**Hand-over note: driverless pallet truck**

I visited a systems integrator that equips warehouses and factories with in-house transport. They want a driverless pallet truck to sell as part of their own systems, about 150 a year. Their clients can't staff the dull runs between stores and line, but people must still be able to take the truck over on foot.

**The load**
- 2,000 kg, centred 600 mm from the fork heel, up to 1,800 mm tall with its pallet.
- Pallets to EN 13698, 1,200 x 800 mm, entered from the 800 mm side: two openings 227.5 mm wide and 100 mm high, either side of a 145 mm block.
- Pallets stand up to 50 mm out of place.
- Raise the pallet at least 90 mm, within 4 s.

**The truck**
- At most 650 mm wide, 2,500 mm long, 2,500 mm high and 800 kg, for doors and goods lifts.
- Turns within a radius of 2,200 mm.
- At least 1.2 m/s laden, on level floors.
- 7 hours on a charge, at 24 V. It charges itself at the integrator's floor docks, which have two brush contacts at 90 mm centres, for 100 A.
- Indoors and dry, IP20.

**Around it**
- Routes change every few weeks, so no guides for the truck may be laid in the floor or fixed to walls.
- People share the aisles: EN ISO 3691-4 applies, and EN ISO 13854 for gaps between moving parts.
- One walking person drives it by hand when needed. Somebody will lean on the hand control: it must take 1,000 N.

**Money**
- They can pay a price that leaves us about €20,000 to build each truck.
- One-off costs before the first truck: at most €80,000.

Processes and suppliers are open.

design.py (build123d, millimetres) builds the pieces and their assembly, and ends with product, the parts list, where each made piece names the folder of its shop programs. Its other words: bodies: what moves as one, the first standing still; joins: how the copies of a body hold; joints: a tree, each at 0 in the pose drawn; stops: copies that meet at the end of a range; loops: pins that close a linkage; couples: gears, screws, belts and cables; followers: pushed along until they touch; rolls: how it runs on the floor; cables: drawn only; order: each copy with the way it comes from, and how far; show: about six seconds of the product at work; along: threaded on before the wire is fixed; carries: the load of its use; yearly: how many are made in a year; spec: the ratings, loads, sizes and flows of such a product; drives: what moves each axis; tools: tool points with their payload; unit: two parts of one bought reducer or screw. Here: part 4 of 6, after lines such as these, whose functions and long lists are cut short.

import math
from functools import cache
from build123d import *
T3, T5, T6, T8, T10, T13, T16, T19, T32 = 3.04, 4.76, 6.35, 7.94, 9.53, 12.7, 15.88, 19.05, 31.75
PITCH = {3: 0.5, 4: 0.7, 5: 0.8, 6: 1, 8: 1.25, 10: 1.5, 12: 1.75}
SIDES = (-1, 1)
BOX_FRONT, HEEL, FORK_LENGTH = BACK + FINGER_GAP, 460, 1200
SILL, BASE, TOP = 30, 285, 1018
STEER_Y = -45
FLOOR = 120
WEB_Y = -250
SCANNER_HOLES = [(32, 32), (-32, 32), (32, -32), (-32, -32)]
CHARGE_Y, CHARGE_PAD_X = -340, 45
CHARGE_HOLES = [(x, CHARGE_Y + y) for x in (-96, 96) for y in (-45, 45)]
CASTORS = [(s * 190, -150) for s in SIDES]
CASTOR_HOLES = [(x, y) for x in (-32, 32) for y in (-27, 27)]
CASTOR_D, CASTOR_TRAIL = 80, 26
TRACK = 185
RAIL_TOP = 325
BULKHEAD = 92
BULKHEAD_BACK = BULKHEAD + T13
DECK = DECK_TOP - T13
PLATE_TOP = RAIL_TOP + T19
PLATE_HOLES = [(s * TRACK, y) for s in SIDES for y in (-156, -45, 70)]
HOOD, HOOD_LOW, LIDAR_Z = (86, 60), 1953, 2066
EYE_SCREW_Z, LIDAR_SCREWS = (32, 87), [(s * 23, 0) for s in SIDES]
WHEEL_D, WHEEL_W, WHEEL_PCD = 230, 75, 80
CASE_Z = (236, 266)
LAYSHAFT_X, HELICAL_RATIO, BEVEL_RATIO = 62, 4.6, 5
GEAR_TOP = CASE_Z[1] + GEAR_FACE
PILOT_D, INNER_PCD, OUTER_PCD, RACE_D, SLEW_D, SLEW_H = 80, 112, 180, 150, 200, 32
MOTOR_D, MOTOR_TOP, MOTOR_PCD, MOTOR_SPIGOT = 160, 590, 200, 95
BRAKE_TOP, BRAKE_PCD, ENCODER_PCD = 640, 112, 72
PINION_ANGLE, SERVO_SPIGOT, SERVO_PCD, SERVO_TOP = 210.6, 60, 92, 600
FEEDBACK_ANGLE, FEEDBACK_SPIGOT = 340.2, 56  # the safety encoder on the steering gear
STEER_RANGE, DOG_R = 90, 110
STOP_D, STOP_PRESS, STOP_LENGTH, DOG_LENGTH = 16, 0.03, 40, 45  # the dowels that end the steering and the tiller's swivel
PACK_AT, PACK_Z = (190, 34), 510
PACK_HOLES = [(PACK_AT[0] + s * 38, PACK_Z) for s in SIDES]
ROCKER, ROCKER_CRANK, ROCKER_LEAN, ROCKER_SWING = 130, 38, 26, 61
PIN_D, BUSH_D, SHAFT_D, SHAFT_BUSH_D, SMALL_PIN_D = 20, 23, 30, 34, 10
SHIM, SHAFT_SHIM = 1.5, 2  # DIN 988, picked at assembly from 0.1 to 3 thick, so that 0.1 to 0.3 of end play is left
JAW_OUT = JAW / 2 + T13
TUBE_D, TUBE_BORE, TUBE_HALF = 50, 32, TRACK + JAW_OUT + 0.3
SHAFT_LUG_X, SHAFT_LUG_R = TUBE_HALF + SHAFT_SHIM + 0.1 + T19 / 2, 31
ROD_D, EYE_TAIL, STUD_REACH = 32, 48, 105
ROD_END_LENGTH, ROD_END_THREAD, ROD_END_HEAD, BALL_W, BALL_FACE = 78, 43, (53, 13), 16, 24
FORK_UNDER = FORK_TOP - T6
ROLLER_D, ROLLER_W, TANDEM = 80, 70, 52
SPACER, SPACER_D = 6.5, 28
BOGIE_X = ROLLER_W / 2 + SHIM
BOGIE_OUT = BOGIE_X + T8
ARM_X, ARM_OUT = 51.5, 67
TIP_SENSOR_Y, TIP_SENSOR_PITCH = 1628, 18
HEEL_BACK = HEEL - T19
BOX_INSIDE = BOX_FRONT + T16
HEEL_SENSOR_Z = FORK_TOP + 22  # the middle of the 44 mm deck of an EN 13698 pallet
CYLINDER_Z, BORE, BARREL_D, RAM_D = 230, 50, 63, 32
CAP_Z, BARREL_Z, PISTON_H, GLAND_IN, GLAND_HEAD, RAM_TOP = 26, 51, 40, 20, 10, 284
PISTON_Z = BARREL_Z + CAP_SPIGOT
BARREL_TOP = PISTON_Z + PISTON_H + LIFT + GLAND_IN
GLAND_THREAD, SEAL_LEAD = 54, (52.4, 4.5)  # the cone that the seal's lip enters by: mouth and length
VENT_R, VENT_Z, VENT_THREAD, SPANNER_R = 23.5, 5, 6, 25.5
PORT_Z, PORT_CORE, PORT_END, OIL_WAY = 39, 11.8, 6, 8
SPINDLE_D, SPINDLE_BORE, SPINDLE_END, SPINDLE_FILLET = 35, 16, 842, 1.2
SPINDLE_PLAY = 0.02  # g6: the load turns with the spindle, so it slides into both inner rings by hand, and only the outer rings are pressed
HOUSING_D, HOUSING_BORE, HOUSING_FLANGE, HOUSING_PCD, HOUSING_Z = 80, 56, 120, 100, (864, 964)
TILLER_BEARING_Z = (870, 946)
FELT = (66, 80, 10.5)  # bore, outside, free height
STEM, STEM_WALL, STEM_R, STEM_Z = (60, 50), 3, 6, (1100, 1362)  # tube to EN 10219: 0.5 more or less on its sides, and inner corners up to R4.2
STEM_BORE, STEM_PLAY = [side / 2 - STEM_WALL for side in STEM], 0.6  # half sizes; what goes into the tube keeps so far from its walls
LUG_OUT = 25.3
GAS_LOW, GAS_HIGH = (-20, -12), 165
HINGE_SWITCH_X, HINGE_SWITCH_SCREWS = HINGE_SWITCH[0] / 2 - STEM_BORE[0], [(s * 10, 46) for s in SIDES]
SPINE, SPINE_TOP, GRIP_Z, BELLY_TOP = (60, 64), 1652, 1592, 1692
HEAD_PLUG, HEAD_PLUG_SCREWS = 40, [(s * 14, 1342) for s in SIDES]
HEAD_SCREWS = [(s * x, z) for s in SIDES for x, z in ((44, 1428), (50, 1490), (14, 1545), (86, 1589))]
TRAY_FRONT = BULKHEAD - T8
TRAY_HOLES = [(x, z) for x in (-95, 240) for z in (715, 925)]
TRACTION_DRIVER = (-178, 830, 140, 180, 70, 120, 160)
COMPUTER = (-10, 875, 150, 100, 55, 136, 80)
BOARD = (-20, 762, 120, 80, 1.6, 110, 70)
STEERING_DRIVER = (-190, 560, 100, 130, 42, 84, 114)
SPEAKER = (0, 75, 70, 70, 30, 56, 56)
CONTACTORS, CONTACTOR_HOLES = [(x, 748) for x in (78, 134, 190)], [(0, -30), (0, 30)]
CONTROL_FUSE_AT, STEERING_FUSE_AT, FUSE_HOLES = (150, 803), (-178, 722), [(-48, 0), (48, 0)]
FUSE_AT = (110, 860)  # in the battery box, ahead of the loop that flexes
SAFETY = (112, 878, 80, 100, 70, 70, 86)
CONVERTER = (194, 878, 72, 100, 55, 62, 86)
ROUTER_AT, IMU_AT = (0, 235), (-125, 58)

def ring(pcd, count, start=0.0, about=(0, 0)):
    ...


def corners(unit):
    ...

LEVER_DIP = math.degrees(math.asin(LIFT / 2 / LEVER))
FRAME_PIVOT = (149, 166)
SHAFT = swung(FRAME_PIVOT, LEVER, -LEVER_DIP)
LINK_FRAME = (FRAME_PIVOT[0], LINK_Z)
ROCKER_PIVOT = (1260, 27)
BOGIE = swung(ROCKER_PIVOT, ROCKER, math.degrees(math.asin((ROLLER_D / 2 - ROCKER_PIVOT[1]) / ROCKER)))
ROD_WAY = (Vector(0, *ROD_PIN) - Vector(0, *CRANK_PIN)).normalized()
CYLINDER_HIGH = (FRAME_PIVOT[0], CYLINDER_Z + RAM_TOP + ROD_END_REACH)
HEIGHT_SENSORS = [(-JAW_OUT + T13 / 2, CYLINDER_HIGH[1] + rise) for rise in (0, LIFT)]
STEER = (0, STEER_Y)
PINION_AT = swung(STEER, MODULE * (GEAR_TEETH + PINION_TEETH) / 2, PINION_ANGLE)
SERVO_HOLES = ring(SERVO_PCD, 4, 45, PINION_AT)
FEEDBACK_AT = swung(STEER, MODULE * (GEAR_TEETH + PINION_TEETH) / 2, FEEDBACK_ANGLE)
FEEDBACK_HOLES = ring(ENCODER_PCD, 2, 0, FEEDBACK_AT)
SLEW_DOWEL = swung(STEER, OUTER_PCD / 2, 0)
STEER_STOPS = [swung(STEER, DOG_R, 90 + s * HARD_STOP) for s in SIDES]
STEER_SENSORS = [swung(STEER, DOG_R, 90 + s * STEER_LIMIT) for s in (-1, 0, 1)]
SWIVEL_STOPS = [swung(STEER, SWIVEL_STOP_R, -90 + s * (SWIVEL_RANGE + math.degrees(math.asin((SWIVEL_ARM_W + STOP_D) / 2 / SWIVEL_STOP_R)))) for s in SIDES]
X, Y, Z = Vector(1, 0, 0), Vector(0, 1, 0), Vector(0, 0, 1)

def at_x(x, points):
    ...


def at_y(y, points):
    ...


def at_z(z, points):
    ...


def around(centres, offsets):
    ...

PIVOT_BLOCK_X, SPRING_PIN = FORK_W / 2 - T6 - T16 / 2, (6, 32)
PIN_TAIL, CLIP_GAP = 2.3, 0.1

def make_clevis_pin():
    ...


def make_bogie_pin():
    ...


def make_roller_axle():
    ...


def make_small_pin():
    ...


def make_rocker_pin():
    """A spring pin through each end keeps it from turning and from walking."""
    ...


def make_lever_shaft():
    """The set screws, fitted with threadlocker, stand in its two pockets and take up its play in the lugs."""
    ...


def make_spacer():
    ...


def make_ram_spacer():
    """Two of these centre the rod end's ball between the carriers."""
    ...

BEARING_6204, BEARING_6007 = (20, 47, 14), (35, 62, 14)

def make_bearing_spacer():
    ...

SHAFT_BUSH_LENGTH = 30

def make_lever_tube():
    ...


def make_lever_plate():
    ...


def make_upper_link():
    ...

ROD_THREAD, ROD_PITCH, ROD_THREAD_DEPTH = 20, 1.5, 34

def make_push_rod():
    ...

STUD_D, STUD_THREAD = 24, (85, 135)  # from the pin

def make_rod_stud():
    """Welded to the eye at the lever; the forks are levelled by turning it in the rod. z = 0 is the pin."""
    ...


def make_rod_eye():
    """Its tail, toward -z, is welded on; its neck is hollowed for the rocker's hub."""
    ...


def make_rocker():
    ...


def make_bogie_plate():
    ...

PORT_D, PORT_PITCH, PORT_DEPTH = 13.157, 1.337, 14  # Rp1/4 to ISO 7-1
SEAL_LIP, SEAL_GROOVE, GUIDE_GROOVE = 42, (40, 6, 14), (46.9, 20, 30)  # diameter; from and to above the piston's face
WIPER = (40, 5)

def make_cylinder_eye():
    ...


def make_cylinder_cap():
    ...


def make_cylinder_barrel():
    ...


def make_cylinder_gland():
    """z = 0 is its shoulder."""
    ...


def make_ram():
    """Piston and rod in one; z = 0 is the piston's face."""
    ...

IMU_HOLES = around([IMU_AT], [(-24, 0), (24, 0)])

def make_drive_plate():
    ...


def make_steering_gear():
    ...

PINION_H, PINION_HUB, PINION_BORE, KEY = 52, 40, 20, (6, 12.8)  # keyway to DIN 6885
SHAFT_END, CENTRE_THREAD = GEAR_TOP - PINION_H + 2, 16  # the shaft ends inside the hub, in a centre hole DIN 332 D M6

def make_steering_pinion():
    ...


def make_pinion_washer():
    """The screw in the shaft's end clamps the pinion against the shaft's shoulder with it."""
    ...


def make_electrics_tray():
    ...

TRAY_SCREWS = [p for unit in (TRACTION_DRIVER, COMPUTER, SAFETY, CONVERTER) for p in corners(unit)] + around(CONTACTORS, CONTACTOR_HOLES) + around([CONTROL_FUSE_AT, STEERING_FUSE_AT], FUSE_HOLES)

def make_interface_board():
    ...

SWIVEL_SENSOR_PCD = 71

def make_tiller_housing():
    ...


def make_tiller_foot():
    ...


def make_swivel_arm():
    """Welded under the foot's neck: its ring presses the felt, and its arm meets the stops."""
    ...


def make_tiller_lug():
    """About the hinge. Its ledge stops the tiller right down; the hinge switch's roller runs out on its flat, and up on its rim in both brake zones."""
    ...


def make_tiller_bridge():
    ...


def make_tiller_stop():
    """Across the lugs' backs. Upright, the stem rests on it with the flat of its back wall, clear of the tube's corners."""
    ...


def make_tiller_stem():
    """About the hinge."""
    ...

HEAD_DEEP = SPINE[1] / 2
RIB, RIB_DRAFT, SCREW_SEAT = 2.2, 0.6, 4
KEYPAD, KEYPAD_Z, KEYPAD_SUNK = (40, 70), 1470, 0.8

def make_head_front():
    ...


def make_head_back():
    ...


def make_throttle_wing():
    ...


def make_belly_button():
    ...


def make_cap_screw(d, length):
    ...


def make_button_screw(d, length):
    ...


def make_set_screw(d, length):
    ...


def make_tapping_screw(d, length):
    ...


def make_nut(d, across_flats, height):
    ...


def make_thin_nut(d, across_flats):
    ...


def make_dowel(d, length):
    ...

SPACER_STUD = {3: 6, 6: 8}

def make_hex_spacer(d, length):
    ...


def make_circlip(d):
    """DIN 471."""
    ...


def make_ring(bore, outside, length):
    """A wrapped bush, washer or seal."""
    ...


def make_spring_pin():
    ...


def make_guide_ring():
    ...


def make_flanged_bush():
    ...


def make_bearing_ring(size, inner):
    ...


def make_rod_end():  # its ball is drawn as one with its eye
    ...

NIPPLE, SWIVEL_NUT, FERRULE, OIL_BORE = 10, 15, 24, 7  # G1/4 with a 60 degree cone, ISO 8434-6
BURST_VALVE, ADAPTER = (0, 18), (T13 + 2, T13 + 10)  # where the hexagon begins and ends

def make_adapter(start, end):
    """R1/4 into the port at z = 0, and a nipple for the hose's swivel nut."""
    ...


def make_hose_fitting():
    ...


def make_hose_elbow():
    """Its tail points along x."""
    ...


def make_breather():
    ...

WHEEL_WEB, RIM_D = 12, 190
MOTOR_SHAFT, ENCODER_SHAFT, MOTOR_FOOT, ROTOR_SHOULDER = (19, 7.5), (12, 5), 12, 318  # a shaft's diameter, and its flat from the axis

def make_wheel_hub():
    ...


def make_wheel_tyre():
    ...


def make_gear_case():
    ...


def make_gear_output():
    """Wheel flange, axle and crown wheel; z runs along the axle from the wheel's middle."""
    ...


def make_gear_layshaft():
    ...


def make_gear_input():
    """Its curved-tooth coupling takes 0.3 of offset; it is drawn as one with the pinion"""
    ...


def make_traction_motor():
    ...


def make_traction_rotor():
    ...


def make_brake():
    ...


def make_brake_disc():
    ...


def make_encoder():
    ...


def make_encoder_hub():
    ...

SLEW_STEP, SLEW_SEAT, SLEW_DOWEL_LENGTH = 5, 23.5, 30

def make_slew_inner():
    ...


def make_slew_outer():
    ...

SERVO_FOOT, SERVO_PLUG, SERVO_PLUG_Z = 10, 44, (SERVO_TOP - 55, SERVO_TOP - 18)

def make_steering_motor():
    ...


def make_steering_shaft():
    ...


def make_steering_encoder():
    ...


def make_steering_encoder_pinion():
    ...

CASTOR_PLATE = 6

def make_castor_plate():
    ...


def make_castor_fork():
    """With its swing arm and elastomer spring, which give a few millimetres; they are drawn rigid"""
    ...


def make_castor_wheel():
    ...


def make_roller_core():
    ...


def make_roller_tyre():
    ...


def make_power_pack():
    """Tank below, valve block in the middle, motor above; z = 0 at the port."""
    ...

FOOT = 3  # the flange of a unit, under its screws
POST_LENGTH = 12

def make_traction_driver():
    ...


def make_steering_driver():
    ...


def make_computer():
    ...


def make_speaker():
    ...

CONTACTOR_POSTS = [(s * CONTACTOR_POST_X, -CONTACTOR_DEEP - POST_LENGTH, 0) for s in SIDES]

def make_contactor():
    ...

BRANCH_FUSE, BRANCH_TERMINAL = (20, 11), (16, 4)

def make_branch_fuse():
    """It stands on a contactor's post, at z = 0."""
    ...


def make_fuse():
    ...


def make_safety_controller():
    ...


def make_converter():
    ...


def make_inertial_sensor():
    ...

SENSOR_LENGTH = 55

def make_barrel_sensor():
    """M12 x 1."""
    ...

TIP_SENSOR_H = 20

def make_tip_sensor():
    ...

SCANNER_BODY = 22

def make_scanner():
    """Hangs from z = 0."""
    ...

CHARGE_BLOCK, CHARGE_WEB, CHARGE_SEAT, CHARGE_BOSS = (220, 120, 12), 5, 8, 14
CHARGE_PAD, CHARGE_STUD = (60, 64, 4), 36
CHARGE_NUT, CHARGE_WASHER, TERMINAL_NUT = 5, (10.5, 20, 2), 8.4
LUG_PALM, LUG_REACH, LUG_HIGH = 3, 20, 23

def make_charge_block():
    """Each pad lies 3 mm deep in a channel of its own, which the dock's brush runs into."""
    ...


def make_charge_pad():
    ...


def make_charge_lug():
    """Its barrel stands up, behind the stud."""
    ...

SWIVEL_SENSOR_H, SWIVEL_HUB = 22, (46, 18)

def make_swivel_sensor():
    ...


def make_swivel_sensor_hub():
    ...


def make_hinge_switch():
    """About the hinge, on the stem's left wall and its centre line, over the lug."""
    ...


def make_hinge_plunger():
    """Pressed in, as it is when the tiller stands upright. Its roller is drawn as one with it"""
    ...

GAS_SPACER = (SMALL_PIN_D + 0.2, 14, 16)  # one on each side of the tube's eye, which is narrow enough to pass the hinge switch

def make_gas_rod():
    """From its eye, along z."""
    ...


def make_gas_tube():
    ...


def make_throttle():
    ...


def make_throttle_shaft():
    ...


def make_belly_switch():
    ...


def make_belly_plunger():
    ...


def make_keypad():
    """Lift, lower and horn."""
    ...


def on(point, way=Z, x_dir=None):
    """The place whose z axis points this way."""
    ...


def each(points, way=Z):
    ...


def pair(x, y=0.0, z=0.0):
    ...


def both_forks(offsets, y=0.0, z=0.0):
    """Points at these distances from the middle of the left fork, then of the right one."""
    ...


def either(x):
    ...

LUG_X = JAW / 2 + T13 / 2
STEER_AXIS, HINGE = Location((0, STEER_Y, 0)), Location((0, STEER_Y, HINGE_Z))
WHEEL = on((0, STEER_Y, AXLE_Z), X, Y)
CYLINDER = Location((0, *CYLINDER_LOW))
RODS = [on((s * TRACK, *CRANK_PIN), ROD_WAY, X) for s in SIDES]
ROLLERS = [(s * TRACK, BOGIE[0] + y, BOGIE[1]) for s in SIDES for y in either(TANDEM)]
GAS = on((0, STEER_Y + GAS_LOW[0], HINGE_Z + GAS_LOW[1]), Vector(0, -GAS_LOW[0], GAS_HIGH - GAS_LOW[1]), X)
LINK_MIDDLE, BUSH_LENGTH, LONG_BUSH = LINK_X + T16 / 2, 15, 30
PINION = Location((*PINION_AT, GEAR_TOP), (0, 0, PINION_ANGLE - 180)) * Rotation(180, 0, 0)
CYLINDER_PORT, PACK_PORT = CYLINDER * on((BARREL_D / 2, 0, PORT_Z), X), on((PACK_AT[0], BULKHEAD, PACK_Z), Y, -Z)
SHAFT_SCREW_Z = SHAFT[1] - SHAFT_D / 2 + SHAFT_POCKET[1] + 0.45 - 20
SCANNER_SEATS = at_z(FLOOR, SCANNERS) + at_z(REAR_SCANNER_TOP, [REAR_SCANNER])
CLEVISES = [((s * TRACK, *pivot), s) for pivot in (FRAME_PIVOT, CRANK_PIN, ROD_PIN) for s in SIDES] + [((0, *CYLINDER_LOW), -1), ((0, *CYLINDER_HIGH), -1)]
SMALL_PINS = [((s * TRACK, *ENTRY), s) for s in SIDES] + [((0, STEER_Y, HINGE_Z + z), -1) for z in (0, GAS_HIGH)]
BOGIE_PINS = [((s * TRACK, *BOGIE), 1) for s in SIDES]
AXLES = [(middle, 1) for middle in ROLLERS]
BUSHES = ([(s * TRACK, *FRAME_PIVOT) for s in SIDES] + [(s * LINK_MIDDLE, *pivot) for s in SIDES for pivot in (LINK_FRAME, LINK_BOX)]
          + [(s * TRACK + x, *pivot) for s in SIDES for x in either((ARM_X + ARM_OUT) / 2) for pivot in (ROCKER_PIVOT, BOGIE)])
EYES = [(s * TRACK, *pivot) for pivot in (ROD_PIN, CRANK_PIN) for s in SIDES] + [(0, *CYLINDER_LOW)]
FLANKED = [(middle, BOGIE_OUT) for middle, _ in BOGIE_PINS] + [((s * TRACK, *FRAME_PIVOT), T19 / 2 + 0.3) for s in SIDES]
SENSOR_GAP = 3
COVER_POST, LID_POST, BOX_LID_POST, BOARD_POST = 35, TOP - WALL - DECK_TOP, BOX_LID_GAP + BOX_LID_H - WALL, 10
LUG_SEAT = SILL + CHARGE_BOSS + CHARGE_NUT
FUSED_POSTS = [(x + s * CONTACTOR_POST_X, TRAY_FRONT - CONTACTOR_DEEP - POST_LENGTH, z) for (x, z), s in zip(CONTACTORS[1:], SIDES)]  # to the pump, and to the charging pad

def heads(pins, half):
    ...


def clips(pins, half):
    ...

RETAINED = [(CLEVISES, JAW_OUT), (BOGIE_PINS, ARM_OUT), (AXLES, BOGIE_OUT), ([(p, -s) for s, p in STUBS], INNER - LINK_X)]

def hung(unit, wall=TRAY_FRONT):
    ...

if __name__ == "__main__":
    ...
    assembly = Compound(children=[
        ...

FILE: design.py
        hung(FUSE_AT, BOX_INSIDE) * Rotation(0, 0, 180) * make_fuse(),  # Fuse-1
        *[p * make_cap_screw(5, 12) for p in each(at_y(BOX_INSIDE + FOOT, around([FUSE_AT], FUSE_HOLES)), Y)],  # Fuse screw
        *[p * make_tip_sensor() for p in pair(TRACK, TIP_SENSOR_Y, FORK_UNDER)],  # Tip sensor
        *[p * make_cap_screw(3, 25) for p in each(both_forks(either(TIP_SENSOR_PITCH / 2), TIP_SENSOR_Y, FORK_UNDER - TIP_SENSOR_H), -Z)],  # Tip sensor screw
        on((0, HEEL - 1, HEEL_SENSOR_Z), -Y) * make_barrel_sensor(),  # Pallet sensor-1

        on((0, *SHAFT), X, Z) * make_lever_shaft(),  # Lever shaft-1
        on((0, *SHAFT), X) * make_lever_tube(),  # Lever tube-1
        *[Location(p) * make_lever_plate() for p in both_forks(either(LUG_X), *SHAFT)],  # Lever plate
        *[on((s * TUBE_HALF, *SHAFT), -s * X) * make_ring(SHAFT_D, SHAFT_BUSH_D, SHAFT_BUSH_LENGTH) for s in SIDES],  # Shaft bush
        *[on((s * TUBE_HALF, *SHAFT), s * X) * make_ring(SHAFT_D + 0.1, 42, SHAFT_SHIM) for s in SIDES],  # Shaft shim
        *[on((s * SHAFT_LUG_X, SHAFT[0], SHAFT_SCREW_Z), -Z) * make_set_screw(8, 20) for s in SIDES],  # Shaft set screw
        *[Location((s * LINK_MIDDLE, *LINK_FRAME), (-LEVER_DIP, 0, 0)) * make_upper_link() for s in SIDES],  # Upper link
        *[p * Location((0, 0, STUD_REACH)) * make_push_rod() for p in RODS],  # Push rod
        *[on(p, ROD_WAY * way, X) * make_rod_eye() for p, way in zip(EYES, (1, 1, -1, -1))],  # Rod eye
        *[p * make_rod_stud() for p in RODS],  # Rod stud
        Location((0, *CYLINDER_HIGH)) * make_rod_end(),  # Rod end-1
        *[p * Location((0, 0, STUD_REACH - 10)) * make_thin_nut(20, 30) for p in RODS],  # Rod nut
        CYLINDER * Location((0, 0, RAM_TOP)) * make_thin_nut(20, 30),  # Rod nut-3
        *[Location((s * TRACK, *ROCKER_PIVOT), (ROCKER_LEAN, 0, 0)) * make_rocker() for s in SIDES],  # Rocker
        *[on((s * TRACK, *ROCKER_PIVOT), X, Z) * make_rocker_pin() for s in SIDES],  # Rocker pin
        *[p * make_spring_pin() for p in each(both_forks(either(PIVOT_BLOCK_X), ROCKER_PIVOT[0], ROCKER_PIVOT[1] - SPRING_PIN[1] / 2))],  # Spring pin
        *[Location(p) * make_bogie_plate() for p in both_forks(either(BOGIE_X + T8 / 2), *BOGIE)],  # Bogie plate
        *[p * make_bogie_pin() for p in heads(BOGIE_PINS, ARM_OUT)],  # Bogie pin

        *[p * make_roller_axle() for p in heads(AXLES, BOGIE_OUT)],  # Roller axle
        *[p * make_roller_core() for p in each(ROLLERS, X)],  # Roller core
        *[p * make_roller_tyre() for p in each(ROLLERS, X)],  # Roller tyre
        *[on(Vector(p) + X * s * ROLLER_W / 2, -s * X) * make_bearing_ring(BEARING_6204, True) for p in ROLLERS for s in SIDES],  # Roller bearing inner
        *[on(Vector(p) + X * s * ROLLER_W / 2, -s * X) * make_bearing_ring(BEARING_6204, False) for p in ROLLERS for s in SIDES],  # Roller bearing outer
        *[p * make_bearing_spacer() for p in heads(AXLES, ROLLER_W / 2 - BEARING_6204[2])],  # Bearing spacer
        *[on(Vector(p) + X * s * half, s * X) * make_spacer() for p, half in FLANKED for s in SIDES],  # Spacer
        *[on((s * BALL_W / 2, *CYLINDER_HIGH), s * X) * make_ram_spacer() for s in SIDES],  # Ram spacer
        *[p * make_clevis_pin() for p in heads(CLEVISES, JAW_OUT)],  # Clevis pin
        *[p * make_circlip(PIN_D) for pins, half in RETAINED for p in clips(pins, half + SHIM)],  # Circlip
        *[p * make_ring(PIN_D + 0.1, SPACER_D, SHIM) for pins, half in RETAINED for p in clips(pins, half - CLIP_GAP)],  # Shim
        *[on(Vector(p) + X * s * ROLLER_W / 2, s * X) * make_ring(PIN_D + 0.1, SPACER_D, SHIM) for p in ROLLERS for s in SIDES],  # Shim
        *[on(Vector(p) - X * BUSH_LENGTH / 2, X) * make_ring(PIN_D, BUSH_D, BUSH_LENGTH) for p in BUSHES],  # Bush
        *[on(Vector(p) - X * LONG_BUSH / 2, X) * make_ring(PIN_D, BUSH_D, LONG_BUSH) for p in EYES],  # Eye bush
        *[p * make_small_pin() for p in heads(SMALL_PINS, STEM[0] / 2)],  # Small pin
        *[p * make_circlip(SMALL_PIN_D) for p in clips(SMALL_PINS, STEM[0] / 2)],  # Small circlip

        CYLINDER * Rotation(180, 0, 0) * make_cylinder_eye(),  # Cylinder eye-1
        CYLINDER * make_cylinder_cap(),  # Cylinder cap-1
        CYLINDER * make_cylinder_barrel(),  # Cylinder barrel-1
        CYLINDER * Location((0, 0, BARREL_TOP)) * make_cylinder_gland(),  # Cylinder gland-1
        CYLINDER * Location((0, 0, PISTON_Z)) * make_ram(),  # Cylinder ram-1
        CYLINDER * Location((0, 0, PISTON_Z + SEAL_GROOVE[1] + 0.5)) * make_ring(SEAL_GROOVE[0], BORE + 1.2, 7),  # Piston seal-1
        CYLINDER * Location((0, 0, PISTON_Z + GUIDE_GROOVE[1] + 0.15)) * make_guide_ring(),  # Guide ring-1
        CYLINDER * Location((0, 0, BARREL_TOP + GLAND_HEAD - WIPER[1])) * make_ring(RAM_D - 1, WIPER[0], WIPER[1]),  # Wiper-1
        CYLINDER * on((BARREL_D / 2, 0, BARREL_TOP + VENT_Z), X, Y) * make_breather(),  # Breather-1
        CYLINDER_PORT * make_adapter(*BURST_VALVE),  # Burst valve-1
        CYLINDER_PORT * Location((0, 0, BURST_VALVE[1] + NIPPLE)) * make_hose_fitting(),  # Hose fitting-1
        PACK_PORT * make_adapter(*ADAPTER),  # Hose adapter-1
        PACK_PORT * Location((0, 0, ADAPTER[1] + NIPPLE)) * make_hose_elbow(),  # Hose elbow-1
        Location((*PACK_AT, PACK_Z)) * make_power_pack(),  # Power pack-1
        *[p * make_cap_screw(10, 30) for p in each(at_y(BULKHEAD_BACK, PACK_HOLES), Y)],  # Pack screw

        Location() * make_drive_plate(),  # Drive plate-1
        *[p * make_cap_screw(10, 35) for p in each(at_z(PLATE_TOP, PLATE_HOLES))],  # Drive plate screw
        STEER_AXIS * make_gear_case(),  # Gear case-1
        STEER_AXIS * make_gear_input(),  # Gear input-1
        STEER_AXIS * Location((LAYSHAFT_X, 0, 0)) * make_gear_layshaft(),  # Gear layshaft-1
        WHEEL * make_gear_output(),  # Gear output-1
        WHEEL * make_wheel_hub(),  # Wheel hub-1
        WHEEL * make_wheel_tyre(),  # Wheel tyre-1
        *[WHEEL * p * make_cap_screw(10, 30) for p in each(at_z(0, ring(WHEEL_PCD, 6)), -Z)],  # Wheel screw
        Location((*STEER, CASE_Z[1])) * make_steering_gear(),  # Steering gear-1
        Location((0, STEER_Y + DOG_R, CASE_Z[1])) * make_dowel(STOP_D, DOG_LENGTH),  # Steering dog-1
        *[p * make_dowel(STOP_D, STOP_LENGTH) for p in each(at_z(PLATE_TOP - STOP_LENGTH, STEER_STOPS))],  # Steering stop
        Location((*STEER, GEAR_TOP)) * make_slew_inner(),  # Slewing ring inner-1
        Location((*STEER, GEAR_TOP)) * make_slew_outer(),  # Slewing ring outer-1
        on((*SLEW_DOWEL, PLATE_TOP), -Z) * make_dowel(8, SLEW_DOWEL_LENGTH),  # Slewing ring dowel-1
        *[p * make_cap_screw(8, 55) for p in each(at_z(GEAR_TOP + SLEW_SEAT, ring(INNER_PCD, 6, 30, STEER)))],  # Inner ring screw
        *[p * make_cap_screw(8, 40) for p in each(at_z(PLATE_TOP, ring(OUTER_PCD, 8, 22.5, STEER)))],  # Outer ring screw
        STEER_AXIS * make_traction_motor(),  # Traction motor-1
        STEER_AXIS * make_traction_rotor(),  # Traction rotor-1
        *[p * make_cap_screw(8, 25) for p in each(at_z(PLATE_TOP + MOTOR_FOOT, ring(MOTOR_PCD, 4, 45, STEER)))],  # Motor screw
        STEER_AXIS * make_brake(),  # Brake-1
        STEER_AXIS * make_brake_disc(),  # Brake disc-1
        *[p * make_cap_screw(6, 60) for p in each(at_z(BRAKE_TOP, ring(BRAKE_PCD, 3, 90, STEER)))],  # Brake screw
        Location((*STEER, BRAKE_TOP)) * make_encoder(),  # Encoder-1
        Location((*STEER, BRAKE_TOP)) * make_encoder_hub(),  # Encoder hub-1
        *[p * make_cap_screw(4, 10) for p in each(at_z(BRAKE_TOP + FOOT, ring(ENCODER_PCD, 2, 90, STEER)) + at_z(PLATE_TOP + FOOT, FEEDBACK_HOLES))],  # Encoder screw
        Location((*FEEDBACK_AT, 0)) * make_steering_encoder(),  # Steering encoder-1
        Location((*FEEDBACK_AT, 0), (0, 0, FEEDBACK_ANGLE - 180)) * make_steering_encoder_pinion(),  # Steering encoder pinion-1
        Location((*PINION_AT, 0)) * make_steering_motor(),  # Steering motor-1
        Location((*PINION_AT, 0), (0, 0, PINION_ANGLE - 180)) * make_steering_shaft(),  # Steering shaft-1
        PINION * make_steering_pinion(),  # Steering pinion-1
        PINION * Location((0, 0, PINION_H)) * make_pinion_washer(),  # Pinion washer-1
        PINION * Location((0, 0, PINION_H + T5)) * make_cap_screw(6, 20),  # Pinion screw-1
        *[p * make_cap_screw(6, 20) for p in each(at_z(PLATE_TOP + SERVO_FOOT, SERVO_HOLES))],  # Steering motor screw
        *[p * make_barrel_sensor() for p in each(at_z(CASE_Z[1] + DOG_LENGTH + SENSOR_GAP, STEER_SENSORS)) + each(at_y(FRAME_PIVOT[0] - 22 - SENSOR_GAP, HEIGHT_SENSORS), -Y)],  # Proximity sensor
        *[p * make_thin_nut(12, 18) for p in each(at_z(PLATE_TOP, STEER_SENSORS)) + each(at_y(BULKHEAD, HEIGHT_SENSORS) + [(0, HEEL_BACK, HEEL_SENSOR_Z)], -Y)],  # Sensor nut
        Location((*IMU_AT, PLATE_TOP)) * make_inertial_sensor(),  # Inertial sensor-1
        *[p * make_castor_plate() for p in each(at_z(0, CASTORS))],  # Castor plate
        *[p * make_castor_fork() for p in each(at_z(0, CASTORS))],  # Castor fork
        *[on((x, y + CASTOR_TRAIL, CASTOR_D / 2), X) * make_castor_wheel() for x, y in CASTORS],  # Castor wheel
        *[p * make_cap_screw(8, 20) for p in each(at_z(FLOOR - CASTOR_PLATE, around(CASTORS, CASTOR_HOLES)), -Z)],  # Castor screw

        *[p * make_scanner() for p in each(SCANNER_SEATS)],  # Safety scanner
        *[Location(seat) * p * make_cap_screw(5, 30) for seat in SCANNER_SEATS for p in each(at_z(-SCANNER_BODY, SCANNER_HOLES), -Z)],  # Scanner screw
        Location((0, CHARGE_Y, SILL)) * make_charge_block(),  # Charging block-1
        *[p * make_charge_pad() for p in pair(CHARGE_PAD_X, CHARGE_Y, SILL)],  # Charging pad
        *[p * make_thin_nut(10, 16) for p in pair(CHARGE_PAD_X, CHARGE_Y, SILL + CHARGE_BOSS)],  # Charging nut
        *[p * make_charge_lug() for p in pair(CHARGE_PAD_X, CHARGE_Y, LUG_SEAT)],  # Charging lug
        *[p * make_ring(*CHARGE_WASHER) for p in pair(CHARGE_PAD_X, CHARGE_Y, LUG_SEAT + LUG_PALM)],  # Terminal washer
        *[p * make_nut(10, 16, TERMINAL_NUT) for p in pair(CHARGE_PAD_X, CHARGE_Y, LUG_SEAT + LUG_PALM + CHARGE_WASHER[2])],  # Terminal nut
        *[p * make_button_screw(6, 16) for p in each(at_z(SILL - CHARGE_SEAT, CHARGE_HOLES), -Z)],  # Charging screw
        Location() * make_electrics_tray(),  # Electrics tray-1
        *[p * make_cap_screw(6, 20) for p in each(at_y(TRAY_FRONT, TRAY_HOLES), -Y)],  # Tray screw
        hung(TRACTION_DRIVER) * make_traction_driver(),  # Traction controller-1
        hung(COMPUTER) * make_computer(),  # Computer-1
        *[hung(unit) * make_contactor() for unit in CONTACTORS],  # Contactor
        *[on(p, -Y, X) * make_branch_fuse() for p in FUSED_POSTS],  # Branch fuse
        *[on(Vector(p) - Y * (BRANCH_FUSE[1] + BRANCH_TERMINAL[1]), -Y) * make_cap_screw(6, 25) for p in FUSED_POSTS],  # Branch fuse screw
        hung(CONTROL_FUSE_AT) * make_fuse(),  # Control fuse-1
        hung(STEERING_FUSE_AT) * make_fuse(),  # Steering fuse-1
        hung(SAFETY) * make_safety_controller(),  # Safety controller-1
        hung(CONVERTER) * make_converter(),  # Converter-1
        hung(STEERING_DRIVER, BULKHEAD) * make_steering_driver(),  # Steering controller-1
        hung(SPEAKER, WEB_Y + T8) * Rotation(0, 0, 180) * make_speaker(),  # Speaker-1
        *[p * make_cap_screw(5, 10) for p in each(at_y(WEB_Y + T8 + FOOT, corners(SPEAKER)), Y)],  # Speaker screw
        *[p * make_cap_screw(5, 10) for p in each(at_y(TRAY_FRONT - FOOT, TRAY_SCREWS), -Y)],  # Unit screw
        *[p * make_cap_screw(5, 12) for p in each(at_y(BULKHEAD - FOOT, corners(STEERING_DRIVER)), -Y) + each(at_z(PLATE_TOP + FOOT, IMU_HOLES))],  # Frame unit screw
        on((BOARD[0], TRAY_FRONT - BOARD_POST, BOARD[1]), -Y, X) * make_interface_board(),  # Interface board-1
        *[p * make_hex_spacer(3, BOARD_POST) for p in each(at_y(TRAY_FRONT, corners(BOARD)), -Y)],  # Board post
        *[p * make_cap_screw(3, 6) for p in each(at_y(TRAY_FRONT - BOARD_POST - BOARD[4], corners(BOARD)), -Y)],  # Board screw

        STEER_AXIS * make_tiller_housing(),  # Tiller housing-1
        *[p * make_cap_screw(6, 20) for p in each(at_z(HOUSING_Z[1], ring(HOUSING_PCD, 4, 45, STEER)))],  # Housing screw
        *[Location((*STEER, z)) * make_bearing_ring(BEARING_6007, True) for z in TILLER_BEARING_Z],  # Tiller bearing inner
        *[Location((*STEER, z)) * make_bearing_ring(BEARING_6007, False) for z in TILLER_BEARING_Z],  # Tiller bearing outer
        Location((*STEER, HOUSING_Z[1])) * make_ring(*FELT),  # Friction washer-1
        *[p * make_dowel(STOP_D, STOP_LENGTH) for p in each(at_z(DECK, SWIVEL_STOPS))],  # Swivel stop
        STEER_AXIS * make_swivel_arm(),  # Swivel arm-1
        STEER_AXIS * make_tiller_foot(),  # Tiller foot-1
        on((*STEER, TILLER_BEARING_Z[0] - CLIP_GAP), -Z) * make_circlip(SPINDLE_D),  # Spindle circlip-1
        Location((*STEER, HOUSING_Z[0])) * make_swivel_sensor(),  # Swivel sensor-1
        Location((*STEER, SPINDLE_END + 2)) * make_swivel_sensor_hub(),  # Swivel sensor hub-1
        on((0, STEER_Y - (SPINDLE_D - SPINDLE_PLAY) / 2 - 5, HOUSING_Z[0] - SWIVEL_SENSOR_H / 2), -Y) * make_set_screw(4, 5),  # Hub set screw-1
        *[p * make_cap_screw(4, 30) for p in each(at_z(HOUSING_Z[0] - SWIVEL_SENSOR_H, ring(SWIVEL_SENSOR_PCD, 2, 0, STEER)), -Z)],  # Swivel sensor screw
        *[HINGE * p * make_tiller_lug() for p in pair(LUG_OUT - T10 / 2)],  # Tiller lug
        HINGE * make_tiller_bridge(),  # Tiller bridge-1
        HINGE * make_tiller_stop(),  # Tiller stop-1
        *[HINGE * on((s * LUG_OUT, 0, 0), s * X) * make_flanged_bush() for s in SIDES],  # Tiller bush
        HINGE * on((-25, *GAS_LOW), X) * make_dowel(8, 50),  # Gas spring pin-1
        GAS * make_gas_rod(),  # Gas spring rod-1
        GAS * make_gas_tube(),  # Gas spring tube-1
        *[HINGE * on((s * (STEM_BORE[0] - STEM_PLAY), 0, GAS_HIGH), -s * X) * make_ring(*GAS_SPACER) for s in SIDES],  # Gas spring spacer
        HINGE * make_tiller_stem(),  # Tiller stem-1
        HINGE * make_hinge_switch(),  # Hinge switch-1
        HINGE * make_hinge_plunger(),  # Hinge plunger-1
        *[HINGE * p * make_button_screw(4, 10) for p in each(at_x(-STEM[0] / 2, HINGE_SWITCH_SCREWS), -X)],  # Hinge switch screw
        STEER_AXIS * make_head_front(),  # Head front-1
        STEER_AXIS * Rotation(0, 0, 180) * make_head_back(),  # Head back-1
        *[p * make_tapping_screw(4.2, 16) for p in each(at_y(STEER_Y + SCREW_SEAT, HEAD_SCREWS), Y)],  # Head screw
        *[p * make_tapping_screw(4.2, 38) for p in each(at_y(STEER_Y + STEM[1] / 2, HEAD_PLUG_SCREWS), Y)],  # Stem screw
        Location((*STEER, GRIP_Z)) * make_throttle(),  # Throttle-1
        Location((*STEER, GRIP_Z)) * make_throttle_shaft(),  # Throttle shaft-1
        *[Location((*STEER, GRIP_Z), (0, 0, turn)) * make_throttle_wing() for turn in (180, 0)],  # Throttle wing
        Location((*STEER, SPINE_TOP)) * make_belly_switch(),  # Belly switch-1
        Location((*STEER, SPINE_TOP)) * make_belly_plunger(),  # Belly plunger-1
        STEER_AXIS * make_belly_button(),  # Belly button-1
        Location((0, STEER_Y + HEAD_DEEP - KEYPAD_SUNK, KEYPAD_Z)) * make_keypad(),  # Keypad-1
    ])


# ---------------------------------------------------------------- the product

GREY, BASE_GREY, ORANGE, ZINC, BLACK = "#403f45 paint", "#38342f paint", "#ee6428 plastic", "zinc steel", "black plastic"
S235, S355, C45, CRMO = "mild steel S235", "structural steel S355", "steel C45", "alloy steel 42CrMo4"  # 42CrMo4 is bought quenched and tempered
MADE = [
    (S355, GREY, ["Side plate", "Bulkhead", "Cylinder lug", "Deck", "Link stub", "Heel plate", "Box side", "Box front", "Battery shelf", "Shaft lug", "Heel gusset", "Carrier", "Tiller foot",
                  "Tiller lug", "Swivel arm", "Tiller stem", "Scanner bracket"]),
    (S235, GREY, ["Gantry panel", "Gantry roof", "Gantry floor", "Tab", "Mast foot", "Mast post", "Mast sleeve", "Mast cap", "Mast stalk", "Stalk cap", "Tiller bridge", "Tiller stop",
                  "Battery stop", "Camera cheek"]),
    (S235, BASE_GREY, ["Bumper band", "Bumper rail", "Skirt", "Belly plate", "Web", "Fork nose", "Entry lug", "Fork conduit"]),
    (S355, BASE_GREY, ["Floor plate", "Frame rib", "Fork", "Fork rib", "Fork tip", "Pivot block", "Lever tube", "Lever plate", "Upper link", "Push rod", "Rod eye", "Rod stud",
                       "Cylinder eye", "Cylinder cap", "Cylinder barrel"]),
    ("cast steel", BASE_GREY, ["Rocker"]),
    (S355, ZINC, ["Bogie plate", "Drive plate", "Pinion washer"]),
    (CRMO, "blackened steel", ["Clevis pin", "Bogie pin", "Roller axle", "Small pin", "Rocker pin", "Lever shaft"]),
    (C45, "chrome", ["Cylinder ram"]),
    (CRMO, "blackened steel", ["Steering gear", "Steering pinion"]),
    ("free-cutting steel 11SMnPb30", ZINC, ["Spacer", "Ram spacer", "Bearing spacer"]),
    ("phosphor bronze", "bronze", ["Cylinder gland"]),
    ("aluminium 6061-T6", "aluminium", ["Tiller housing", "Electrics tray"]),
    ("acetal (POM)", "white plastic", ["Entry roller"]),
    ("ABS", ORANGE, ["Cover", "Top lid", "Battery lid"]),
    ("ABS", "#403f45 plastic", ["Gantry back"]),
    ("PA6-GF30", "#403f45 plastic", ["Head front", "Head back", "Sensor hood"]),
    ("PC-ABS", ORANGE, ["Throttle wing"]),
    ("PC-ABS", "#c41e32 plastic", ["Belly button"]),
    ("FR4", "green plastic", ["Interface board"]),
]
# Machine screws and set screws go in with medium-strength threadlocker, but for those of the covers and lids.
STANDARD = {
    "ISO4762 M3x6": ["Board screw"], "ISO4762 M3x8": ["Lamp screw"], "ISO4762 M3x25": ["Tip sensor screw"], "ISO4762 M4x8": ["Radio screw"], "ISO4762 M4x10": ["Encoder screw", "Obstacle camera screw"],
    "ISO4762 M4x12": ["Pallet camera screw"], "ISO4762 M4x20": ["Lidar screw"], "ISO4762 M4x30": ["Swivel sensor screw"], "ISO4762 M5x10": ["Unit screw", "Speaker screw"],
    "ISO4762 M5x12": ["Frame unit screw", "Fuse screw"], "ISO4762 M5x30": ["Scanner screw"], "ISO4762 M6x20": ["Steering motor screw", "Tray screw", "Housing screw", "Pinion screw"],
    "ISO4762 M6x25": ["Branch fuse screw"], "ISO4762 M6x60": ["Brake screw"],
    "ISO4762 M8x16": ["Battery screw"], "ISO4762 M8x20": ["Mast foot screw", "Castor screw"], "ISO4762 M8x25": ["Motor screw"], "ISO4762 M8x40": ["Outer ring screw"],
    "ISO4762 M8x55": ["Inner ring screw"], "ISO4762 M10x30": ["Pack screw", "Wheel screw"], "ISO4762 M10x35": ["Drive plate screw"],
    "ISO7380 M4x10": ["Hinge switch screw"], "ISO7380 M6x12": ["Lid screw", "Gantry screw", "Mast screw"], "ISO7380 M6x16": ["Cover screw", "Charging screw"],
    "ISO4026 M4x5": ["Hub set screw"], "ISO4026 M8x20": ["Shaft set screw"],
    "ISO7089 M6": ["Panel washer"], "TAPPING 4.2x16": ["Head screw"], "TAPPING 4.2x38": ["Stem screw"],
    "ISO7089 M10": ["Terminal washer"], "ISO4032 M10": ["Terminal nut"], "ISO4035 M10": ["Charging nut"], "ISO4035 M12x1": ["Sensor nut"], "ISO4035 M20x1.5": ["Rod nut"],
    "ISO2338 4x12": ["Lidar dowel"], "ISO2338 6x10": ["Mast dowel"], "ISO2338 8x30": ["Slewing ring dowel"],
    "ISO2338 8x50": ["Gas spring pin"], "ISO2338 16x40": ["Steering stop", "Swivel stop"], "ISO2338 16x45": ["Steering dog"],
    "BEARING 6204": ["Roller bearing inner", "Roller bearing outer"],
}


def threads(points, way, d, depth, male=False, pitch=None):
    return [{"male": male, "d": d, "pitch": pitch or PITCH[d], "from": list(p), "to": list(Vector(p) + way * depth)} for p in points]


def bought(name, material, finish, grams, **more):
    return {"bought": name, "material": material, "finish": finish, "grams": grams, **more}


def hex_spacer(d, length, grams):
    return bought(f"hex spacer M{d} x {length:g}, male and female", "steel", ZINC, grams,
                  threads=threads([(0, 0, 0)], -Z, d, SPACER_STUD[d], True) + threads([(0, 0, length)], -Z, d, 2 * d))


def adapter(name, end, grams):
    return bought(name, "steel", ZINC, grams, threads=threads([(0, 0, 0)], -Z, PORT_D, 11, True, PORT_PITCH) + threads([(0, 0, end)], Z, PORT_D, NIPPLE, True, PORT_PITCH))


GEARBOX = "helical-bevel wheel gearbox 23:1, in oil, with flexible input coupling"
MOTOR = "AC traction motor 24 V 1.5 kW, 2900 rpm, with temperature sensor"
SERVO = "servo motor 24 V 400 W with absolute encoder and planetary slewing reducer 60:1, tapered rollers in its neck"
CASTOR = "sprung swivel castor 80 x 34"
SLEW = "sealed four-point slewing bearing 80 x 200 x 37, with centring spigot"
GAS_SPRING = "gas spring 8/18, 500 N, 40 stroke"
BUTTON = "emergency stop button 22 mm, mushroom 40"
THROTTLE = "spring-centred Hall throttle, two channels"
BELLY = "plunger safety switch with return spring"
TILT = "roller plunger safety switch 30 x 16, 24 V, two contacts with positive opening, 5 of travel"
SWIVEL = "hollow-shaft angle sensor, two channels"
BRAKE = "spring-applied brake 23 N m, 24 V 30 W, with hand release"
ENCODER = "hollow-shaft safety encoder 58, 1024 lines, with a second A/B output"
FEEDBACK = "multi-turn absolute safety encoder 58, with measuring pinion, module 2.5, 20 teeth"
TILLER_BEARING = "sealed ball bearing 6007, 35 x 62 x 14"
SWIVEL_NUT_THREAD = threads([(0, 0, 0)], -Z, PORT_D, NIPPLE - 1, pitch=PORT_PITCH)
BARREL_THREAD = threads([(0, 0, 0)], Z, 12, SENSOR_LENGTH, True, 1)
BUTTON_THREAD = threads([(0, 0, 0)], -Z, 22, 20, True, 1)
BOUGHT = {
    "Gear case": bought(GEARBOX, "cast iron", "#56606a paint", 14500, threads=threads(at_z(CASE_Z[1], ring(INNER_PCD, 6, 30)), -Z, 8, 11.5)),
    "Gear input": bought(GEARBOX, "steel", "steel", 330),
    "Gear layshaft": bought(GEARBOX, "steel", "steel", 1050),
    "Gear output": bought(GEARBOX, "steel", "steel", 2800, threads=threads(at_z(WHEEL_WEB, ring(WHEEL_PCD, 6)), Z, 10, 20)),
    "Wheel hub": bought("drive wheel 230 x 75, polyurethane on iron", "cast iron", "black paint", 4700),
    "Wheel tyre": bought("drive wheel 230 x 75, polyurethane on iron", "polyurethane", "#5a3a28 plastic", 1150),
    "Traction motor": bought(MOTOR, "aluminium", "aluminium", 15000, threads=threads(at_z(MOTOR_TOP, ring(BRAKE_PCD, 3, 90)), -Z, 6, 14)),
    "Traction rotor": bought(MOTOR, "steel", "steel", 7500),
    "Brake": bought(BRAKE, "steel", ZINC, 3200, threads=threads(at_z(BRAKE_TOP, ring(ENCODER_PCD, 2, 90)), -Z, 4, 10)),
    "Brake disc": bought(BRAKE, "steel", "blackened steel", 350),
    "Encoder": bought(ENCODER, "aluminium", BLACK, 220),
    "Encoder hub": bought(ENCODER, "stainless steel", "steel", 40),
    "Slewing ring inner": bought(SLEW, "steel", "steel", 3100),
    "Slewing ring outer": bought(SLEW, "steel", "steel", 3200, threads=threads(at_z(SLEW_STEP, ring(OUTER_PCD, 8, 22.5)), Z, 8, SLEW_H)),
    "Steering motor": bought(SERVO, "aluminium", "black paint", 4900),
    "Steering shaft": bought(SERVO, "steel", "steel", 600, threads=threads([(0, 0, SHAFT_END)], Z, 6, CENTRE_THREAD)),
    "Steering encoder": bought(FEEDBACK, "aluminium", "yellow paint", 380),
    "Steering encoder pinion": bought(FEEDBACK, "stainless steel", "steel", 220),
    "Tiller bearing inner": bought(TILLER_BEARING, "steel", "steel", 60),
    "Tiller bearing outer": bought(TILLER_BEARING, "steel", "steel", 95),
    "Castor plate": bought(CASTOR, "steel", ZINC, 480),
    "Castor fork": bought(CASTOR, "steel", ZINC, 750),
    "Castor wheel": bought(CASTOR, "polyurethane", "#c9962e plastic", 520),
    "Roller core": bought("load roller 80 x 70, polyurethane on steel", "steel", "steel", 860),
    "Roller tyre": bought("load roller 80 x 70, polyurethane on steel", "polyurethane", "#5a3a28 plastic", 170),
    "Power pack": bought("hydraulic power pack 24 V 2 kW, 6 l/min, relief 160 bar, with check, lowering and flow valves", "aluminium", "black paint", 11000,
                         threads=threads([(x - PACK_AT[0], BULKHEAD - PACK_AT[1], 0) for x, _ in PACK_HOLES], -Y, 10, 22)
                         + threads([(0, BULKHEAD - PACK_AT[1], 0)], -Y, PORT_D, PORT_DEPTH, pitch=PORT_PITCH)),
    "Burst valve": adapter("hose burst valve R1/4 to G1/4, shuts at 12 l/min", BURST_VALVE[1], 60),
    "Hose adapter": adapter("long adapter R1/4 to G1/4", ADAPTER[1], 45),
    "Hose fitting": bought("straight hose end DN6, with swivel nut G1/4", "steel", ZINC, 50, threads=SWIVEL_NUT_THREAD),
    "Hose elbow": bought("90 degree hose end DN6, with swivel nut G1/4", "steel", ZINC, 70, threads=SWIVEL_NUT_THREAD),
    "Breather": bought("sintered breather M5", "brass", "brass", 3, threads=threads([(0, 0, 0)], -Z, 5, 4, True)),
    "Piston seal": bought("piston cup seal 50 x 40 x 7, NBR", "rubber NBR", "black rubber", 5),
    "Guide ring": bought("split guide ring 50 x 46.9 x 9.7", "PTFE", "brown plastic", 6, flexible=True),
    "Wiper": bought("press-in rod wiper 32 x 40 x 5, NBR", "rubber NBR", "black rubber", 4),
    "Rod end": bought("rod end ISO 12240-4 E 20, male M20 x 1.5, lined", "steel", ZINC, 330, threads=threads([(0, 0, -ROD_END_LENGTH)], Z, ROD_THREAD, ROD_END_THREAD, True, ROD_PITCH)),
    "Bush": bought("lined bronze bush 20 x 23 x 15, ISO 3547", "bronze", "bronze", 12),
    "Eye bush": bought("lined bronze bush 20 x 23 x 30, ISO 3547", "bronze", "bronze", 24),
    "Shim": bought("shim washer DIN 988 20 x 28", "steel", "steel", 3.5),
    "Shaft shim": bought("shim washer DIN 988 30 x 42", "steel", "steel", 11),
    "Spring pin": bought("spring pin ISO 8752 6 x 32", "spring steel", "blackened steel", 4.5),
    "Blanking plug": bought("push-in blanking plug 32", "rubber EPDM", "#38342f rubber", 3),
    "Shaft bush": bought("lined bronze bush 30 x 34 x 30, ISO 3547", "bronze", "bronze", 48),
    "Tiller bush": bought("lined flanged bush 10 x 12 x 9, ISO 3547", "bronze", "bronze", 4),
    "Circlip": bought("circlip DIN 471 20 x 1.2", "spring steel", "blackened steel", 2, flexible=True),
    "Small circlip": bought("circlip DIN 471 10 x 1", "spring steel", "blackened steel", 0.5, flexible=True),
    "Spindle circlip": bought("circlip DIN 471 35 x 1.5", "spring steel", "blackened steel", 4, flexible=True),
    "Gas spring rod": bought(GAS_SPRING, "steel", "chrome", 60),
    "Gas spring tube": bought(GAS_SPRING, "steel", "black paint", 150),
    "Gas spring spacer": bought("spacer sleeve 10.2 x 14 x 16", "PA6", BLACK, 1.3),
    "Friction washer": bought("self-adhesive felt ring 66 x 80 x 10.5", "felt", "grey felt", 5),
    "Cover washer": bought("rubber washer 6 x 12 x 2.4", "rubber EPDM", "black rubber", 0.3),
    "Grommet": bought("cable grommet 12 x 7", "rubber EPDM", "black rubber", 1),
    "Radio grommet": bought("cable grommet 16 x 11", "rubber EPDM", "black rubber", 2),
    "Camera grommet": bought("cable grommet 16 x 10", "rubber EPDM", "black rubber", 2),
    "Conduit bush": bought("push-in cable bush for square tube 14 x 2", "rubber EPDM", "black rubber", 1),
    "Heel bush": bought("push-in cable bush 10", "rubber EPDM", "black rubber", 1),
    "Bulkhead grommet": bought("oblong cable grommet 120 x 54, for 13 mm walls", "rubber EPDM", "black rubber", 22),
    "Box grommet": bought("oblong cable grommet 120 x 54, for 16 mm walls", "rubber EPDM", "black rubber", 25),
    "Cover post": hex_spacer(6, COVER_POST, 23), "Lid post": hex_spacer(6, LID_POST, 40), "Battery lid post": hex_spacer(6, BOX_LID_POST, 13), "Board post": hex_spacer(3, BOARD_POST, 2),
    "Battery": bought("LiFePO4 battery 24 V 210 Ah with protection board, thermistors and CAN", "steel", "#2f4f7a paint", 65000),
    "Battery plug": bought("battery plug DIN 43589, 160 A, keyed for 24 V, with pilot contacts and handle", "PA6-GF30", "grey plastic", 420),

    "Traction controller": bought("AC motor controller 24 V 200 A, with precharge and safe torque off, CAN", "aluminium", BLACK, 1800),
    "Steering controller": bought("motor controller 24 V 50 A, with precharge and safe torque off, CAN", "aluminium", BLACK, 600),
    "Computer": bought("navigation computer 24 V 40 W, cooled by its fins", "aluminium", "aluminium", 1100),
    "Safety controller": bought("safety controller 24 V 5 W, PL d", "PC", "yellow plastic", 350),
    "Converter": bought("isolated DC converter 24 V to 24 V 250 W, with remote start", "aluminium", "aluminium", 500),
    "Contactor": bought("DC contactor 24 V 250 A, 400 A for a minute, with mirror contact", "PA6-GF30", BLACK, 520, threads=threads(CONTACTOR_POSTS, Y, 6, POST_LENGTH)),
    "Branch fuse": bought("terminal fuse 125 A 58 V, with insulating bush", "copper", "green plastic", 25),
    "Fuse": bought("fuse 200 A 80 V in its holder", "PA6-GF30", BLACK, 160),
    "Control fuse": bought("fuse 15 A 80 V in its holder", "PA6-GF30", BLACK, 150),
    "Steering fuse": bought("fuse 50 A 80 V in its holder", "PA6-GF30", BLACK, 150),
    "Speaker": bought("voice alarm 24 V 5 W", "ABS", BLACK, 150),
    "Radio": bought("5G router 24 V 8 W with two aerials", "aluminium", BLACK, 420),
    "Inertial sensor": bought("inertial sensor 24 V, CAN", "aluminium", "red paint", 70),
    "Proximity sensor": bought("inductive sensor M12 x 1, 24 V, 4 mm", "brass", "nickel", 30, threads=BARREL_THREAD),
    "Pallet sensor": bought("photoelectric sensor M12 x 1, 24 V", "brass", "nickel", 30, threads=BARREL_THREAD),
    "Tip sensor": bought("safety laser distance sensor 24 V, PL d", "ABS", BLACK, 30),
    "Safety scanner": bought("safety laser scanner 24 V 4 W, 275 degrees", "aluminium", BLACK, 550),
    "Contact strip": bought("self-adhesive foam safety edge 39 x 80, 60 of overtravel, cut to the nose", "foam", "#38342f rubber", 520),
    "Charging block": bought("insulating block 220 x 120 for two recessed charging contacts", "PA6", BLACK, 260),
    "Charging lug": bought("angled tubular cable lug 16 mm2, M10", "copper", "tin", 20),
    "Charging pad": bought("charging contact 100 A with M10 stud", "copper", "copper", 160, threads=threads([(0, 0, 0)], Z, 10, CHARGE_STUD, True)),
    "Lidar": bought("3D lidar 24 V 8 W, 360 degrees", "aluminium", "aluminium", 480, threads=threads(at_z(LIDAR_Z, LIDAR_SCREWS), Z, 4, 12)),
    "Lidar window": bought("3D lidar 24 V 8 W, 360 degrees", "PC", "#1c4fb8 plastic", 60),
    "Obstacle camera": bought("depth camera 24 V 4 W", "aluminium", "#2c2d3a plastic", 220, threads=threads([(0, 0, z) for z in EYE_SCREW_Z], -Y, 4, 9)),
    "Pallet camera": bought("time-of-flight camera 24 V 6 W", "aluminium", "#2c2d3a plastic", 200),
    "Stop button": bought(BUTTON, "PA6", "#c41e32 plastic", 12, threads=BUTTON_THREAD),
    "Stop mushroom": bought(BUTTON, "PA6", "#c41e32 plastic", 20),
    "Key switch": bought("key switch 22 mm: off, automatic, manual", "PA6", "#5a2c22 plastic", 40, threads=BUTTON_THREAD),
    "Reset button": bought("flush push button 22 mm, lit, 24 V", "PA6", BLACK, 18, threads=BUTTON_THREAD),
    "Status lamp": bought("flashing three-colour LED lamp 54 x 20, smoked lens, 24 V 3 W", "PC", "#403f45 plastic", 12),
    "Hinge switch": bought(TILT, "aluminium", "black paint", 55, threads=threads(at_x(-STEM_BORE[0], HINGE_SWITCH_SCREWS), X, 4, 9)),
    "Hinge plunger": bought(TILT, "stainless steel", "steel", 15),
    "Contact block": bought("contact block, 2 poles, 24 V 6 A, with ring nut M22 x 1", "PA6", BLACK, 35, threads=threads([(0, 0, 0)], -Z, 22, 19, pitch=1)),
    "Swivel sensor": bought(SWIVEL, "PA6-GF30", BLACK, 110),
    "Swivel sensor hub": bought(SWIVEL, "stainless steel", "steel", 100, threads=threads([(0, -SPINDLE_D / 2, SWIVEL_HUB[1] / 2)], -Y, 4, (SWIVEL_HUB[0] - SPINDLE_D) / 2)),
    "Throttle": bought(THROTTLE, "PA6-GF30", BLACK, 70),
    "Throttle shaft": bought(THROTTLE, "stainless steel", "steel", 45),
    "Belly switch": bought(BELLY, "PA6-GF30", BLACK, 25),
    "Belly plunger": bought(BELLY, "aluminium", "aluminium", 17),
    "Keypad": bought("self-adhesive keypad, 3 keys", "PC", BLACK, 12),
}

pieces = {name: {"folder": name.lower().replace(" ", "_"), "material": material, "finish": finish} for material, finish, names in MADE for name in names}
pieces |= {name: {"bought": size} for size, names in STANDARD.items() for name in names} | BOUGHT
for name in ("Cover screw", "Lid screw", "Gantry screw", "Mast screw", "Stem screw", "Head screw", "Lamp screw", "Hinge switch screw", "Panel washer"):
    pieces[name]["finish"] = "blackened steel"
pieces["Drive plate"]["threads"] = threads(at_z(RAIL_TOP, STEER_SENSORS), Z, 12, T19, pitch=1)
pieces["Bulkhead"]["threads"] = threads(at_y(BULKHEAD, HEIGHT_SENSORS), Y, 12, T13, pitch=1)
pieces["Heel plate"]["threads"] = threads([(0, HEEL_BACK, HEEL_SENSOR_Z)], Y, 12, T19, pitch=1)
pieces["Push rod"]["threads"] = threads([(0, 0, 0)], Z, ROD_THREAD, ROD_THREAD_DEPTH, pitch=ROD_PITCH)
pieces["Rod stud"]["threads"] = threads([(0, 0, STUD_THREAD[0])], Z, ROD_THREAD, STUD_THREAD[1] - STUD_THREAD[0], True, ROD_PITCH)
pieces["Cylinder ram"]["threads"] = threads([(0, 0, RAM_TOP - PISTON_Z)], -Z, ROD_THREAD, ROD_THREAD_DEPTH, pitch=ROD_PITCH)
pieces["Cylinder cap"]["threads"] = threads([(BARREL_D / 2, 0, PORT_Z)], -X, PORT_D, PORT_DEPTH, pitch=PORT_PITCH)
pieces["Cylinder barrel"]["threads"] = threads([(0, 0, BARREL_TOP)], -Z, GLAND_THREAD, GLAND_IN, pitch=1.5)
pieces["Cylinder gland"]["threads"] = threads([(0, 0, -GLAND_IN)], Z, GLAND_THREAD, GLAND_IN - 4, True, 1.5)


def n(name, *numbers):
    return [f"{name}-{k}" for k in numbers or (1,)]


def upto(name, last, first=1):
    return n(name, *range(first, last + 1))


def one(*names):
    return [f"{name}-1" for name in names]


def two(name, k):
    """The k-th pair of copies."""
    return n(name, 2 * k - 1, 2 * k)


def clip(*numbers):
    """These circlips, with their shims."""
    return n("Circlip", *numbers) + n("Shim", *numbers)


def joined(kind, firsts, seconds):
    """Copy by copy; a single copy on one side goes with all of the other."""
    count = max(len(firsts), len(seconds))
    return [[firsts[k * len(firsts) // count], seconds[k * len(seconds) // count], kind] for k in range(count)]


def hinge(name, base, moves, at, axis=X, **more):
    return {"name": name, "type": "hinge", "on": base, "moves": moves, "at": list(at), "axis": list(axis), **more}


def slide(name, base, moves, at, axis, **more):
    return hinge(name, base, moves, at, axis, **more) | {"type": "slide"}


def loop(first, second, at):
    return {"between": [first, second], "at": list(at), "axis": list(X)}


HANDS = ((1, "left", -1), (2, "right", 1))
